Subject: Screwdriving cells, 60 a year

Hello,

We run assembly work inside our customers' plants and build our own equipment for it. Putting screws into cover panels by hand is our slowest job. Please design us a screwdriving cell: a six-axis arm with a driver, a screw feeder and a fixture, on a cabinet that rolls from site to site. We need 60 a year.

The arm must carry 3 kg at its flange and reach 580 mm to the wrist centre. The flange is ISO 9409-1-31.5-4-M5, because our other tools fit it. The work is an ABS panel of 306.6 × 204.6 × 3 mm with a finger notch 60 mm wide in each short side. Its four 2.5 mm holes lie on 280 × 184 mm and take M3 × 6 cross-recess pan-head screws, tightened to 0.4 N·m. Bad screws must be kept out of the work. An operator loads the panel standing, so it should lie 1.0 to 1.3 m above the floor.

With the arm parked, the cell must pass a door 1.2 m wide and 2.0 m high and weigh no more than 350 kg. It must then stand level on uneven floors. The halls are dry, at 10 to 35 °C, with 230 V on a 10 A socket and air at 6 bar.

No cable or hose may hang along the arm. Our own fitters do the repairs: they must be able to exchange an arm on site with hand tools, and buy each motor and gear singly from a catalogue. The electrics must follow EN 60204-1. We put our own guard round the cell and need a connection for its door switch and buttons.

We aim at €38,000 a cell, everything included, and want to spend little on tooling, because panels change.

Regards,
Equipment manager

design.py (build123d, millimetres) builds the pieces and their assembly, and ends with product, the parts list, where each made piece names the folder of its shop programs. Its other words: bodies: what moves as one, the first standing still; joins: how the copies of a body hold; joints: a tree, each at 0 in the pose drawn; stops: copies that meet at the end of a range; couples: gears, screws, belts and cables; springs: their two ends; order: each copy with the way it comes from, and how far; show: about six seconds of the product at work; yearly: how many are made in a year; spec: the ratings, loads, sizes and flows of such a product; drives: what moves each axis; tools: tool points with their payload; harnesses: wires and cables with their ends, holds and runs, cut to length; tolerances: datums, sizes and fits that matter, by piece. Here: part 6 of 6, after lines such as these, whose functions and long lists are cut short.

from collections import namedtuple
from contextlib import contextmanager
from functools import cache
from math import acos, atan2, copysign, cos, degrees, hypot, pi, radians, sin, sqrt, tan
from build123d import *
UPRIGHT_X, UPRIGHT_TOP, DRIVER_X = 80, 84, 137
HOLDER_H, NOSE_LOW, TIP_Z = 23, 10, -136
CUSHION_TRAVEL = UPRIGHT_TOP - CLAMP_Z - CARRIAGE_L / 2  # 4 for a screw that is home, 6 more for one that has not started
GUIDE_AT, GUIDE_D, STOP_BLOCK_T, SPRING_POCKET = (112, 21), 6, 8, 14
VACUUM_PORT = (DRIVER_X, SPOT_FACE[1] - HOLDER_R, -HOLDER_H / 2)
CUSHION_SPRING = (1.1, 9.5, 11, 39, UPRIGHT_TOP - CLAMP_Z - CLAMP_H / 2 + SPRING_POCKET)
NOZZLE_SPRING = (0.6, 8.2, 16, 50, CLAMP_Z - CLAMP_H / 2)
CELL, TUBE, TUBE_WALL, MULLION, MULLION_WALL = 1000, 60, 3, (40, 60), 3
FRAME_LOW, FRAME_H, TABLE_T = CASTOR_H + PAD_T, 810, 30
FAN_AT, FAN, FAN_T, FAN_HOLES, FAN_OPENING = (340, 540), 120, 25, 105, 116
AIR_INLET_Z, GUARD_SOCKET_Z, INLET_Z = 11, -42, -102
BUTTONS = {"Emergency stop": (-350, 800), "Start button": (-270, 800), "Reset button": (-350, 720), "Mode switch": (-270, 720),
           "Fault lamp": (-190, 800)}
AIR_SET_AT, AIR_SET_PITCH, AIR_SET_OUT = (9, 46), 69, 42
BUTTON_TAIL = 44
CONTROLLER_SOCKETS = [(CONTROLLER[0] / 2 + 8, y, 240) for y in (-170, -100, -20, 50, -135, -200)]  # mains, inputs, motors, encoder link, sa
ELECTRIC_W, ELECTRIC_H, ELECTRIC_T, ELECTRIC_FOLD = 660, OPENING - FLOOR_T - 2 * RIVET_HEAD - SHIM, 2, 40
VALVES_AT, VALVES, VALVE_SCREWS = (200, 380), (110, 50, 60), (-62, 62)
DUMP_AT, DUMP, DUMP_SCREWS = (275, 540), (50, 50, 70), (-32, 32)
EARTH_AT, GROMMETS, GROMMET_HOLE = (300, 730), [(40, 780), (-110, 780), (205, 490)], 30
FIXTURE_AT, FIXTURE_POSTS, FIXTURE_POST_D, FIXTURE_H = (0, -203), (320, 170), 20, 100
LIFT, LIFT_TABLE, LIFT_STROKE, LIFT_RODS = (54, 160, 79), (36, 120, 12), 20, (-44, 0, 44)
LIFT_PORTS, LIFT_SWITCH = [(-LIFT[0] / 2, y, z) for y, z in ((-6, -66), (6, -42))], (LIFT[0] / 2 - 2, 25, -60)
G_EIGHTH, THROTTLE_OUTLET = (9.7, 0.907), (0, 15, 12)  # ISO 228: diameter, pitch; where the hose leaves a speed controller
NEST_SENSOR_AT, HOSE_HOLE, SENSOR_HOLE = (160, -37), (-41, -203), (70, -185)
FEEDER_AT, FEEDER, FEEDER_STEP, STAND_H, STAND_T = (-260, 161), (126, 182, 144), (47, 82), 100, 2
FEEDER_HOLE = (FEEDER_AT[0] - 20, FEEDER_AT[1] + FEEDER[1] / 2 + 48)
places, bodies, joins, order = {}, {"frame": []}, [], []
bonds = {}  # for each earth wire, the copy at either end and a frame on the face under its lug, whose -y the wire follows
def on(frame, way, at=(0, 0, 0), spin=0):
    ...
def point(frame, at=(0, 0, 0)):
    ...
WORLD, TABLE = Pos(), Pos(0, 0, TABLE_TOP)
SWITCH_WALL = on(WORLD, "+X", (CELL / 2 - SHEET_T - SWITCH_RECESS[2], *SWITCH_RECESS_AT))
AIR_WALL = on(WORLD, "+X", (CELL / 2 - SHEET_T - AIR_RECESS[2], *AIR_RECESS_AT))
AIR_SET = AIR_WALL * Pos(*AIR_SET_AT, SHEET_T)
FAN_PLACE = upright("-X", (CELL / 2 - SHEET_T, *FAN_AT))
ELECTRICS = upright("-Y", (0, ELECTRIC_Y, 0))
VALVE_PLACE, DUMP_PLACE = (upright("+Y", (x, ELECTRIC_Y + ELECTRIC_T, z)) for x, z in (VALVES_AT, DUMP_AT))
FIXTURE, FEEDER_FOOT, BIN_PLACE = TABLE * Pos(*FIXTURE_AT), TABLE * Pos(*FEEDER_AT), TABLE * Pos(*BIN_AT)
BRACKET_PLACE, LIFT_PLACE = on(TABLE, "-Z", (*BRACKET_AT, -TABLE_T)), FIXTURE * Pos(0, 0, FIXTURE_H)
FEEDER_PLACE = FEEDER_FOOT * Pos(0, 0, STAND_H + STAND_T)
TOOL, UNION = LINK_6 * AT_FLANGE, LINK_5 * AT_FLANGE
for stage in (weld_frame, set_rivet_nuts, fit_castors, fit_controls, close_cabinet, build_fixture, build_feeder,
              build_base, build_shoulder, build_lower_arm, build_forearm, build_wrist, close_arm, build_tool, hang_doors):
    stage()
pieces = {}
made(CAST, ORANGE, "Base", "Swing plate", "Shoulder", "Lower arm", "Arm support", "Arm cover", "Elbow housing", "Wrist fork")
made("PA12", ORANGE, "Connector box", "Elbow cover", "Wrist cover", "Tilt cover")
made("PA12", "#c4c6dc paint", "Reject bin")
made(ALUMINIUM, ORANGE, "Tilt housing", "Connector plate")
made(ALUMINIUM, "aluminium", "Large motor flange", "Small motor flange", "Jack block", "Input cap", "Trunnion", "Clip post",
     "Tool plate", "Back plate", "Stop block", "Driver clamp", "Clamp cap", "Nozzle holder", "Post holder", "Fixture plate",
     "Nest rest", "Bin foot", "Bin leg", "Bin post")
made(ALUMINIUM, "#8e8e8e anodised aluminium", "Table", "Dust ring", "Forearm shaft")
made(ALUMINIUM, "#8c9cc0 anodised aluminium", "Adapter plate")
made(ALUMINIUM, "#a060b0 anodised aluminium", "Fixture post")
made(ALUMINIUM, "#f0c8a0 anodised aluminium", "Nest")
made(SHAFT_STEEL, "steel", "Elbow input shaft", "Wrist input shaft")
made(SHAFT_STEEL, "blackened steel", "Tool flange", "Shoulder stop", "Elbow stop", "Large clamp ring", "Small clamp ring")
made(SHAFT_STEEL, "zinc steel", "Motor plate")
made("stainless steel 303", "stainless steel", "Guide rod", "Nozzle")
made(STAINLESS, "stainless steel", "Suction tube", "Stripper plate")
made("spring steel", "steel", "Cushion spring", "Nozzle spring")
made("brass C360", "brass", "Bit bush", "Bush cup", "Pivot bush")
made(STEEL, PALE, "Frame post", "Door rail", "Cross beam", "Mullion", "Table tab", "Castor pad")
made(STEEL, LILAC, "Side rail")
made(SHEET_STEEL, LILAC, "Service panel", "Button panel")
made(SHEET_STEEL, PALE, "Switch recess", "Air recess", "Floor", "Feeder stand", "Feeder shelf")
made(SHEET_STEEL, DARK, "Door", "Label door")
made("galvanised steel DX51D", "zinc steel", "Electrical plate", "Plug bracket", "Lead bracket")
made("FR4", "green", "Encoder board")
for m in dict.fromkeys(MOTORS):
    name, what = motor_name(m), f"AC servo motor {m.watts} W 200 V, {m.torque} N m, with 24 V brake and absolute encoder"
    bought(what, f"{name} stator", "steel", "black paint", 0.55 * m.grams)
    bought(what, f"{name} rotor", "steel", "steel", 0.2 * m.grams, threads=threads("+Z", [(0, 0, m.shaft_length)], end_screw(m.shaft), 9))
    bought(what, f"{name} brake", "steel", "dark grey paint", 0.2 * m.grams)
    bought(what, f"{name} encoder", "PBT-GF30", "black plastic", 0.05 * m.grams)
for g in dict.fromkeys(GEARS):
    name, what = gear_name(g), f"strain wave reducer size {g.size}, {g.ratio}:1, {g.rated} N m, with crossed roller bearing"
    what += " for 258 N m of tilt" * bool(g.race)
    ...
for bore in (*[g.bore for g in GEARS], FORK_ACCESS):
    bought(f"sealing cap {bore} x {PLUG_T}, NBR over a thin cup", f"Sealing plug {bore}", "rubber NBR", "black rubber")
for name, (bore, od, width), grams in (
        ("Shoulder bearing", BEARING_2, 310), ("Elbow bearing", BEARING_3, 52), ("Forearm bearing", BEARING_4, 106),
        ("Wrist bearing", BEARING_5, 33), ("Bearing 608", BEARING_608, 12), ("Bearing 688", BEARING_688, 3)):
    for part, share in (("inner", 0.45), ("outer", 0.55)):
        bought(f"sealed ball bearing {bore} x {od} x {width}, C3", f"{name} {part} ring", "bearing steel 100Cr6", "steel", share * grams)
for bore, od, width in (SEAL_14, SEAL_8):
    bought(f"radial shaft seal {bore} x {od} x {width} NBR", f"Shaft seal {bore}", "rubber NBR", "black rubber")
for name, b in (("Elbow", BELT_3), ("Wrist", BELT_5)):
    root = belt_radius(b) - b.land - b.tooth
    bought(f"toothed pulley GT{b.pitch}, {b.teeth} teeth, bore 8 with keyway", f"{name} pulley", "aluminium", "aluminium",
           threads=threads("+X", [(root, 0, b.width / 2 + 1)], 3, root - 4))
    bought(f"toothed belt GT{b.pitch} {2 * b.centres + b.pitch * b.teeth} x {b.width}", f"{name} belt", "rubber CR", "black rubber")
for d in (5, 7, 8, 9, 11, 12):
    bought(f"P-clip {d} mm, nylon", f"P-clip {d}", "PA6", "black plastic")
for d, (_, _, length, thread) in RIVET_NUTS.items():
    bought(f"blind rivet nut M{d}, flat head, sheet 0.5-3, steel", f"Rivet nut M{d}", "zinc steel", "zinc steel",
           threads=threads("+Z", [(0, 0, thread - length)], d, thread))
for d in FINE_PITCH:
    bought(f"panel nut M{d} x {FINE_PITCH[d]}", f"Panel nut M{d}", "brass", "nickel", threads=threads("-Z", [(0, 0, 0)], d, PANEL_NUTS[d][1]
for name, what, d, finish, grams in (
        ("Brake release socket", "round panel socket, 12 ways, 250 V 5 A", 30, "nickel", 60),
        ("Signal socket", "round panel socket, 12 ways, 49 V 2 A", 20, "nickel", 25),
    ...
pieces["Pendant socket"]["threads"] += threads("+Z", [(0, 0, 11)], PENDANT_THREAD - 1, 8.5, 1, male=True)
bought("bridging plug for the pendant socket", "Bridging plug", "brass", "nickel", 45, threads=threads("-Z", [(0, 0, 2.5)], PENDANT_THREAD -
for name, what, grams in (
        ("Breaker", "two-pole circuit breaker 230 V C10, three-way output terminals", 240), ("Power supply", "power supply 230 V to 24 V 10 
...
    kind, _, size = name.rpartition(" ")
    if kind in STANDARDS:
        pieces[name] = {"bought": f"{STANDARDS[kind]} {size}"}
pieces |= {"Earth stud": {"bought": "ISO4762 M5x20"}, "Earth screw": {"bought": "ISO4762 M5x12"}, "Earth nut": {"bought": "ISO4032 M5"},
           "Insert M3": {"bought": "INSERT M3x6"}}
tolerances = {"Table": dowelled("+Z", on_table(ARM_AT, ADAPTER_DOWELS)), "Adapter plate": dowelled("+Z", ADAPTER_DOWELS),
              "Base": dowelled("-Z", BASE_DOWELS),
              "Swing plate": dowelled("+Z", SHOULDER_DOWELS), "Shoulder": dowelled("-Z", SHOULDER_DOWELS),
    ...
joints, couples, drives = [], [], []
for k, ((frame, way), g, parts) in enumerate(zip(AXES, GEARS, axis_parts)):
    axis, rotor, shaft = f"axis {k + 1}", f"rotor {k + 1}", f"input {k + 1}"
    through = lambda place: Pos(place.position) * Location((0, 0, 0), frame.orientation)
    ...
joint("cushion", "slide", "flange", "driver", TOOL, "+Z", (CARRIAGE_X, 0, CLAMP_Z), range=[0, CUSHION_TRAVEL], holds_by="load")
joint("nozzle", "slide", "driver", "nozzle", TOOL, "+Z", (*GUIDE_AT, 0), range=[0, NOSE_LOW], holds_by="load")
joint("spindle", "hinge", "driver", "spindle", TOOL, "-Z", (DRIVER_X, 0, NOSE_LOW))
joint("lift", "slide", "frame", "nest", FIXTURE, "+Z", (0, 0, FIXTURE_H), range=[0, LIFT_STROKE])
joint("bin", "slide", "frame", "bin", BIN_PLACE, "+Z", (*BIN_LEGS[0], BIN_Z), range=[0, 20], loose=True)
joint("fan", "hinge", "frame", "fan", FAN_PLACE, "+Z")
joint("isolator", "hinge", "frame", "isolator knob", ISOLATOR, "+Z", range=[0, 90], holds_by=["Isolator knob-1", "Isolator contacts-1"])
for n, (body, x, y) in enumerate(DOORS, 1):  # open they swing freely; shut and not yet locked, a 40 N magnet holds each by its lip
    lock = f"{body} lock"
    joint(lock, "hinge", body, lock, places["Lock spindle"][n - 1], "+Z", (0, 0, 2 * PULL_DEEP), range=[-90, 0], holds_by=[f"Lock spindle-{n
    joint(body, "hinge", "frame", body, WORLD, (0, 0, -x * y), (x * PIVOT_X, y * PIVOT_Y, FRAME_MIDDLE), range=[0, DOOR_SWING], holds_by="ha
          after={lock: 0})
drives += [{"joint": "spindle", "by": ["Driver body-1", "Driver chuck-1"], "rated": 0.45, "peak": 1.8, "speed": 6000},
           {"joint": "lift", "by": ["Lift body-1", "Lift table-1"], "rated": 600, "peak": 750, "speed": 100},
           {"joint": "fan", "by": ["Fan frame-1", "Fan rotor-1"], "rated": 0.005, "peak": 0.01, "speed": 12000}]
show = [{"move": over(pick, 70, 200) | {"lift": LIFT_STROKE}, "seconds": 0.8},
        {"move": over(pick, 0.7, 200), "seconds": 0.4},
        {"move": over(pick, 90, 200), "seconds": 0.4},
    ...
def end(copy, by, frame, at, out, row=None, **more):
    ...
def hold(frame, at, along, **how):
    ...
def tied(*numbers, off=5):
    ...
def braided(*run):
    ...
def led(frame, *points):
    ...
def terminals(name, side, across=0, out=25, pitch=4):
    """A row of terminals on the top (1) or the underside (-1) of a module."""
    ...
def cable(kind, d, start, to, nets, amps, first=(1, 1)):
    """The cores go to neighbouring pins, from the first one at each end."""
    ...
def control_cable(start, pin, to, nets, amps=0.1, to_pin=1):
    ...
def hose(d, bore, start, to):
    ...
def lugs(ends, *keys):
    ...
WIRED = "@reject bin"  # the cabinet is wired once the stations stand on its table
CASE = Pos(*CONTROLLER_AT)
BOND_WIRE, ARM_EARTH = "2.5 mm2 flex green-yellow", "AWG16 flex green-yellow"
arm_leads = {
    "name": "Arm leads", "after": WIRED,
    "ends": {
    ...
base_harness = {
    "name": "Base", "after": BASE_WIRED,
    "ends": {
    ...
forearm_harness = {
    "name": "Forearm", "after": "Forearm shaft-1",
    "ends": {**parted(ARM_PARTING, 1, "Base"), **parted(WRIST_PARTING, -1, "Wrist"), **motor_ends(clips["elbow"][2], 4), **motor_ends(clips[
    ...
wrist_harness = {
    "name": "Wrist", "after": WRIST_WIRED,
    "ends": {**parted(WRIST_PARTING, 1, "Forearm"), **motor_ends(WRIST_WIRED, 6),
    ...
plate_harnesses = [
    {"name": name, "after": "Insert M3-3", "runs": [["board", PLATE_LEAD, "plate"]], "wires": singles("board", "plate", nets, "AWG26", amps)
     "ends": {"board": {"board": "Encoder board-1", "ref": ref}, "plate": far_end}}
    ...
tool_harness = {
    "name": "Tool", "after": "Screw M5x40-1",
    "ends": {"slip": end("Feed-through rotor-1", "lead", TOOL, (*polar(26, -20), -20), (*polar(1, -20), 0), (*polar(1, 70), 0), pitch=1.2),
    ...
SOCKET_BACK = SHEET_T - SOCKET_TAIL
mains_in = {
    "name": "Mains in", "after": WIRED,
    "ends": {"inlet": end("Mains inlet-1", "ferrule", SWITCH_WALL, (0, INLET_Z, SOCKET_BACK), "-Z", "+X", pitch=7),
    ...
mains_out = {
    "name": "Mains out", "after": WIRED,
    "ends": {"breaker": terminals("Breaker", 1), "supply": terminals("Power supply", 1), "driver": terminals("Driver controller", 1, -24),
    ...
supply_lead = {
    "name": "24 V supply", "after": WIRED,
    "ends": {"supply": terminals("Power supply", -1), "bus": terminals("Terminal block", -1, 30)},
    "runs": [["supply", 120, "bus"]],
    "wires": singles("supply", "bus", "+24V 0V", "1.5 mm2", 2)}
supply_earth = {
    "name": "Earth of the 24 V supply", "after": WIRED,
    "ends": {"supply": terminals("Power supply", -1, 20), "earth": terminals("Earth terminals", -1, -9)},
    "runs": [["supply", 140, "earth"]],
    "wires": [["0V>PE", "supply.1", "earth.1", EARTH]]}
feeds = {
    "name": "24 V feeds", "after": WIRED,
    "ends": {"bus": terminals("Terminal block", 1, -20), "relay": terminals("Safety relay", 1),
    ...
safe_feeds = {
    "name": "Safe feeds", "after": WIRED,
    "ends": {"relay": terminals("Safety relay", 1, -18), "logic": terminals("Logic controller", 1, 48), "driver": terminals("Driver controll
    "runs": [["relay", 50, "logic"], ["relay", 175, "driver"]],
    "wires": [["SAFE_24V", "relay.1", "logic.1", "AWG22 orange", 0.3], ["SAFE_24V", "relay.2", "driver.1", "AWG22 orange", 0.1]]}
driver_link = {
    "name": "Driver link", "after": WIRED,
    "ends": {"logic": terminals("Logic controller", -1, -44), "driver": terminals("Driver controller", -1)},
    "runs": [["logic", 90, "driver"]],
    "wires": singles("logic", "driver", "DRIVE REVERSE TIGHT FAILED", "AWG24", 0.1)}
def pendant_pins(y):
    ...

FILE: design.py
buttons = {
    "name": "Buttons", "after": WIRED,
    "ends": {"relay": terminals("Safety relay", -1, -13), "teach": terminals("Safety relay", -1, 0, 78), "logic": terminals("Logic controller", -1, -27),
             "pendant": pendant_pins(5),
             **{key: end(f"{name}-1", "ferrule", WORLD, (BUTTON_TAIL - CELL / 2, *at), "+X", "+Y", pitch=4)
                for key, (name, at) in zip(("stop", "start", "reset", "mode", "lamp"), BUTTONS.items())}},
    "holds": tied(0, 1, off=6),
    "runs": [["relay", 175, *led(ELECTRICS, (-115, 512, 38)), "t1"], ["teach", 215, *led(ELECTRICS, (-90, 505, 70)), "t1"],
             ["logic", 105, "t1", 100, "t0", 410, "stop"],
             ["t0", 400, "start"], ["t0", 340, "reset"], ["t0", 320, "mode"], ["t0", 420, "lamp"], ["t0", 265, "pendant"]],
    "cables": [control_cable("relay", 1, "stop", "STOP_1 STOPPED_1 STOP_2 STOPPED_2"), control_cable("relay", 5, "reset", "RESET_1 RESET_2"),
               control_cable("logic", 1, "start", "+24V START"), control_cable("logic", 3, "lamp", "FAULT 0V"),
               control_cable("teach", 1, "mode", "MODE_1 AUTOMATIC MODE_2 TEACH"),
               control_cable("teach", 5, "pendant", "ENABLE_1 ENABLED_1 ENABLE_2 ENABLED_2 TRIP_1 TRIPPED_1 TRIP_2 TRIPPED_2")]}

pendant_link = {
    "name": "Pendant link", "after": WIRED,
    "ends": {"pendant": pendant_pins(-5), "robot": end("Robot controller-1", "M12 8", CASE, CONTROLLER_SOCKETS[5], "+X", keyed="X-coded")},
    "holds": {"mount": hold(ELECTRICS, (-250, 450, -ELECTRIC_T - 2.6), "+X", by="tape", on="Electrical plate-1")},
    "runs": [["pendant", 335, *led(WORLD, (-410, -280, 560), (-345, -255, 460)), "mount", 620, *led(WORLD, (100, -140, 400), (200, -50, 425)), "robot"]],
    "cables": [cable("6x0.14 twisted screened cable", 5, "robot", "pendant", "+24V GND TX+ TX- RX+ RX- SCREEN", 0.4)]}

control = {
    "name": "Control", "after": WIRED,
    "ends": {"bus": terminals("Terminal block", -1, -10), "relay": terminals("Safety relay", -1, 13), "logic": terminals("Logic controller", -1, 16),
             "station": terminals("Safety relay", -1, 0, 60), "sensors": terminals("Logic controller", -1, 16, 50),
             "safe": terminals("Safety relay", -1, 0, 42), "contactor": terminals("Driver contactor", -1, 0, 60),
             "dump": end("Dump valve-1", "M12 5", DUMP_PLACE, (0, 0, DUMP[2]), "+Z"),
             "guard": end("Signal socket-1", "solder", SWITCH_WALL, (0, GUARD_SOCKET_Z, SOCKET_BACK), "-Z", "+X", pitch=1.5),
             "raised": end("Lift switch-1", "M5 3", LIFT_PLACE * Pos(*LIFT_SWITCH), (2, 0, 16), "+X"),
             "robot": end("Robot controller-1", "M12 5", CASE, CONTROLLER_SOCKETS[1], "+X"),
             "torque": end("Robot controller-1", "M12 12", CASE, CONTROLLER_SOCKETS[4], "+X"),
             "valves": end("Valve island-1", "M8 8", VALVE_PLACE, (0, VALVES[1] / 2, 45), "+Y"),
             "fan": end("Fan frame-1", "lead", FAN_PLACE, (FAN / 2, -30, FAN_T / 2), "+X", "+Y", pitch=2),
             "feeder": end("Feeder body-1", "pluggable 3.81 3", FEEDER_PLACE, (-20, FEEDER[1] / 2, 20), "+Y", "+X"),
             "nest": end("Nest sensor-1", "JST XH 3", FIXTURE * Pos(*NEST_SENSOR_AT), (-14, 0, FIXTURE_H - 15), "-X", "+Z")},
    "holds": {**tied(2, off=7), **tied(3, 4, off=8.5), "back": hold(ELECTRICS, (*GROMMETS[2], -20), "+Z"),
              "recess": hold(AIR_WALL, (60, -60, -2), "+X", by="tape", on="Air recess-1"),
              "near": hold(TABLE, (60, -110, -TABLE_T - 3), "+X", by="tape", on="Table-1"),
              "far": hold(TABLE, (-260, 120, -TABLE_T - 2), "+Y", by="tape", on="Table-1")},
    "runs": [["logic", 108, "t2"], ["relay", 118, "t3"], ["bus", 120, "t4"], ["sensors", 122, "t2"], ["station", 145, "t3"],
             ["safe", 132, "t3"], ["t4", 165, *led(ELECTRICS, (185, 512, 55)), "contactor"], ["back", 245, *led(WORLD, (212, -140, 500), (245, -105, 520)), "dump"],
             {"via": ["t2", 105, "t3", 110, "t4"], "cover": "ties"},
             ["t4", 355, *led(ELECTRICS, (290, 470, 50)), "guard"], ["t4", 130, *led(ELECTRICS, (175, 490, 26)), "back"], ["back", 70, "valves"],
             ["back", 410, *led(WORLD, (230, 20, 450)), "robot"], ["back", 385, *led(WORLD, (225, -10, 440)), "torque"],
             ["back", 470, "recess", 190, *led(WORLD, (412, 225, 485), (480, 250, 505)), "fan"], braided("back", 555, *led(WORLD, (190, -150, 750)), "near"),
             *[["near", length, *led(TABLE, (25, -145, -65), (*SENSOR_HOLE, -40), (*SENSOR_HOLE, 20)), key] for key, length in (("nest", 335), ("raised", 265))],
             ["near", 450, "far", 455, *led(TABLE, (-275, 215, -100), (-280, 285, -100), (*FEEDER_HOLE, -40), (*FEEDER_HOLE, 70)), "feeder"]],
    "cables": [control_cable("bus", 1, "fan", "+24V 0V", 0.15), control_cable("logic", 13, "feeder", "+24V 0V READY", 0.5),
               control_cable("relay", 1, "guard", "GUARD_1 SHUT_1 GUARD_2 SHUT_2"),
               control_cable("safe", 1, "torque", "TORQUE_1 0V TORQUE_2 0V SLOW_1 SLOW_2"), control_cable("safe", 7, "dump", "AIR_1 AIR_2 0V +24V VENTED"),
               control_cable("station", 7, "contactor", "COIL_1 COIL_2 0V +24V DROPPED"),
               control_cable("station", 1, "guard", "HALT_1 HALTED_1 HALT_2 HALTED_2 RESET_1 RESET_2", to_pin=5),
               control_cable("logic", 16, "guard", "+24V START", to_pin=11),
               cable("4x0.14 twisted screened cable", 4.5, "logic", "robot", "SCREEN +24V 0V CAN_H CAN_L", 0.1),  # DeviceNet, M12 pins 1 to 5
               control_cable("logic", 6, "valves", "SAFE_24V 0V LIFT LOWER VACUUM BLOW HELD"),
               control_cable("sensors", 1, "nest", "+24V 0V NEST_DOWN"), control_cable("sensors", 4, "raised", "+24V 0V NEST_UP")]}

AIR_ENDS = [end("Air set-1", "fitting", AIR_SET, (side * (AIR_SET_PITCH + 41), 0, AIR_SET_OUT), (side, 0, 0)) for side in (-1, 1)]
VALVE_PORTS = [end("Valve island-1", "fitting", VALVE_PLACE, (x, VALVES[1] / 2, 14), "+Y") for x in (-42, -20, 18)]
THROTTLES = [end(f"Speed controller-{n}", "fitting", on(LIFT_PLACE, "-X", at), THROTTLE_OUTLET, "+Y") for n, at in enumerate(LIFT_PORTS, 1)]
air_lines = [
    {"name": name, "after": WIRED, "ends": {"from": start, "to": finish}, "holds": holds, "runs": [["from", *way, "to"]],
     "cables": [hose(d, d - 2, "from", "to")]}
    for name, d, start, finish, holds, way in (
        ("Air in", 6, end("Air inlet-1", "fitting", SWITCH_WALL, (0, AIR_INLET_Z, SOCKET_BACK), "-Z"), AIR_ENDS[0], {},
         [360, *led(WORLD, (410, -290, 540))]),
        ("Air to dump valve", 6, AIR_ENDS[1], end("Dump valve-1", "fitting", DUMP_PLACE, (-DUMP[0] / 2, 0, 30), "-X"), {},
         [685, *led(WORLD, (455, 250, 586), (390, 250, 586), (375, -170, 550))]),
        ("Air to valves", 6, end("Dump valve-1", "fitting", DUMP_PLACE, (10, -DUMP[1] / 2, 20), "-Y"), VALVE_PORTS[0], {}, [120]),
        *[(f"Lift {way}", 4, VALVE_PORTS[k + 1], THROTTLES[k],
           {"mount": hold(ELECTRICS, (-20 - 10 * k, 700, -ELECTRIC_T - 2), "+Y", by="tape", on="Electrical plate-1")},
           [390 + 30 * k, "mount", 312 + 26 * k, *led(TABLE * Pos(0, LIFT_PORTS[k][1]), (*HOSE_HOLE, -90), (*HOSE_HOLE, -10))])
          for k, way in enumerate(("up", "down"))])]

earth_wires = [
    {"name": f"Earth of the {bond}", **({} if "door" in bond else {"after": WIRED}),
     "ends": lugs(ends, "from", "to"),
     "runs": [["from", {"frame": 105, "table": 125}.get(bond, 220), "to"]], "wires": [["PE", "from.1", "to.1", BOND_WIRE]]}
    for bond, ends in bonds.items() if bond != "arm"]

harnesses = [base_harness, forearm_harness, wrist_harness, arm_leads, *plate_harnesses, tool_harness, mains_in, mains_out, *earth_wires,
             supply_lead, supply_earth, feeds, safe_feeds, driver_link, buttons, pendant_link, control, *air_lines]

product = {
    "name": "Screwdriving cell with a six-axis arm",
    "yearly": 60,
    "pieces": pieces,
    "bodies": bodies,
    "joins": joins,
    "joints": joints,
    "couples": couples,
    "drives": drives,
    "stops": [{"joint": "cushion", "at": CUSHION_TRAVEL, "between": ["Carriage-1", "Stop block-1"]},
              {"joint": "cushion", "at": 0, "between": ["Washer M4-2", "Stop block-1"]},
              {"joint": "nozzle", "at": NOSE_LOW, "between": ["Nozzle holder-1", "Driver body-1"]},
              {"joint": "nozzle", "at": 0, "between": ["Nozzle holder-1", "Washer M4-1"]},
              {"joint": "lift", "at": 0, "between": ["Nest-1", "Nest rest-1"]},
              {"joint": "lift", "at": LIFT_STROKE, "between": ["Lift table-1", "Lift body-1"]}],
    "springs": [{"copy": "Cushion spring-1", "from": ["driver", point(TOOL, (*GUIDE_AT, UPRIGHT_TOP - CUSHION_SPRING[4]))],
                 "to": ["flange", point(TOOL, (*GUIDE_AT, UPRIGHT_TOP))]},
                {"copy": "Nozzle spring-1", "from": ["nozzle", point(TOOL, (*GUIDE_AT, 0))],
                 "to": ["driver", point(TOOL, (*GUIDE_AT, NOZZLE_SPRING[4]))]}],
    # The arm is rated for 3 kg at its flange
    "tools": [{"on": "Tool flange-1", "at": point(TOOL), "payload_kg": 3}],
    "tolerances": tolerances,
    "harnesses": harnesses,
    "order": order,
    "show": show,
    "spec": {"grams": 300000, "volts": 230, "watts": 900, "mates": [["Tool flange-1", "PCD 31.5"]],
             "flows": [{"of": "air", "bar": 0.6, "bore": 1, "in": point(TOOL, (DRIVER_X, 0, TIP_Z + 1)),
                        "out": point(TOOL * Pos(*VACUUM_PORT), (0, -12, 0))}]},
}
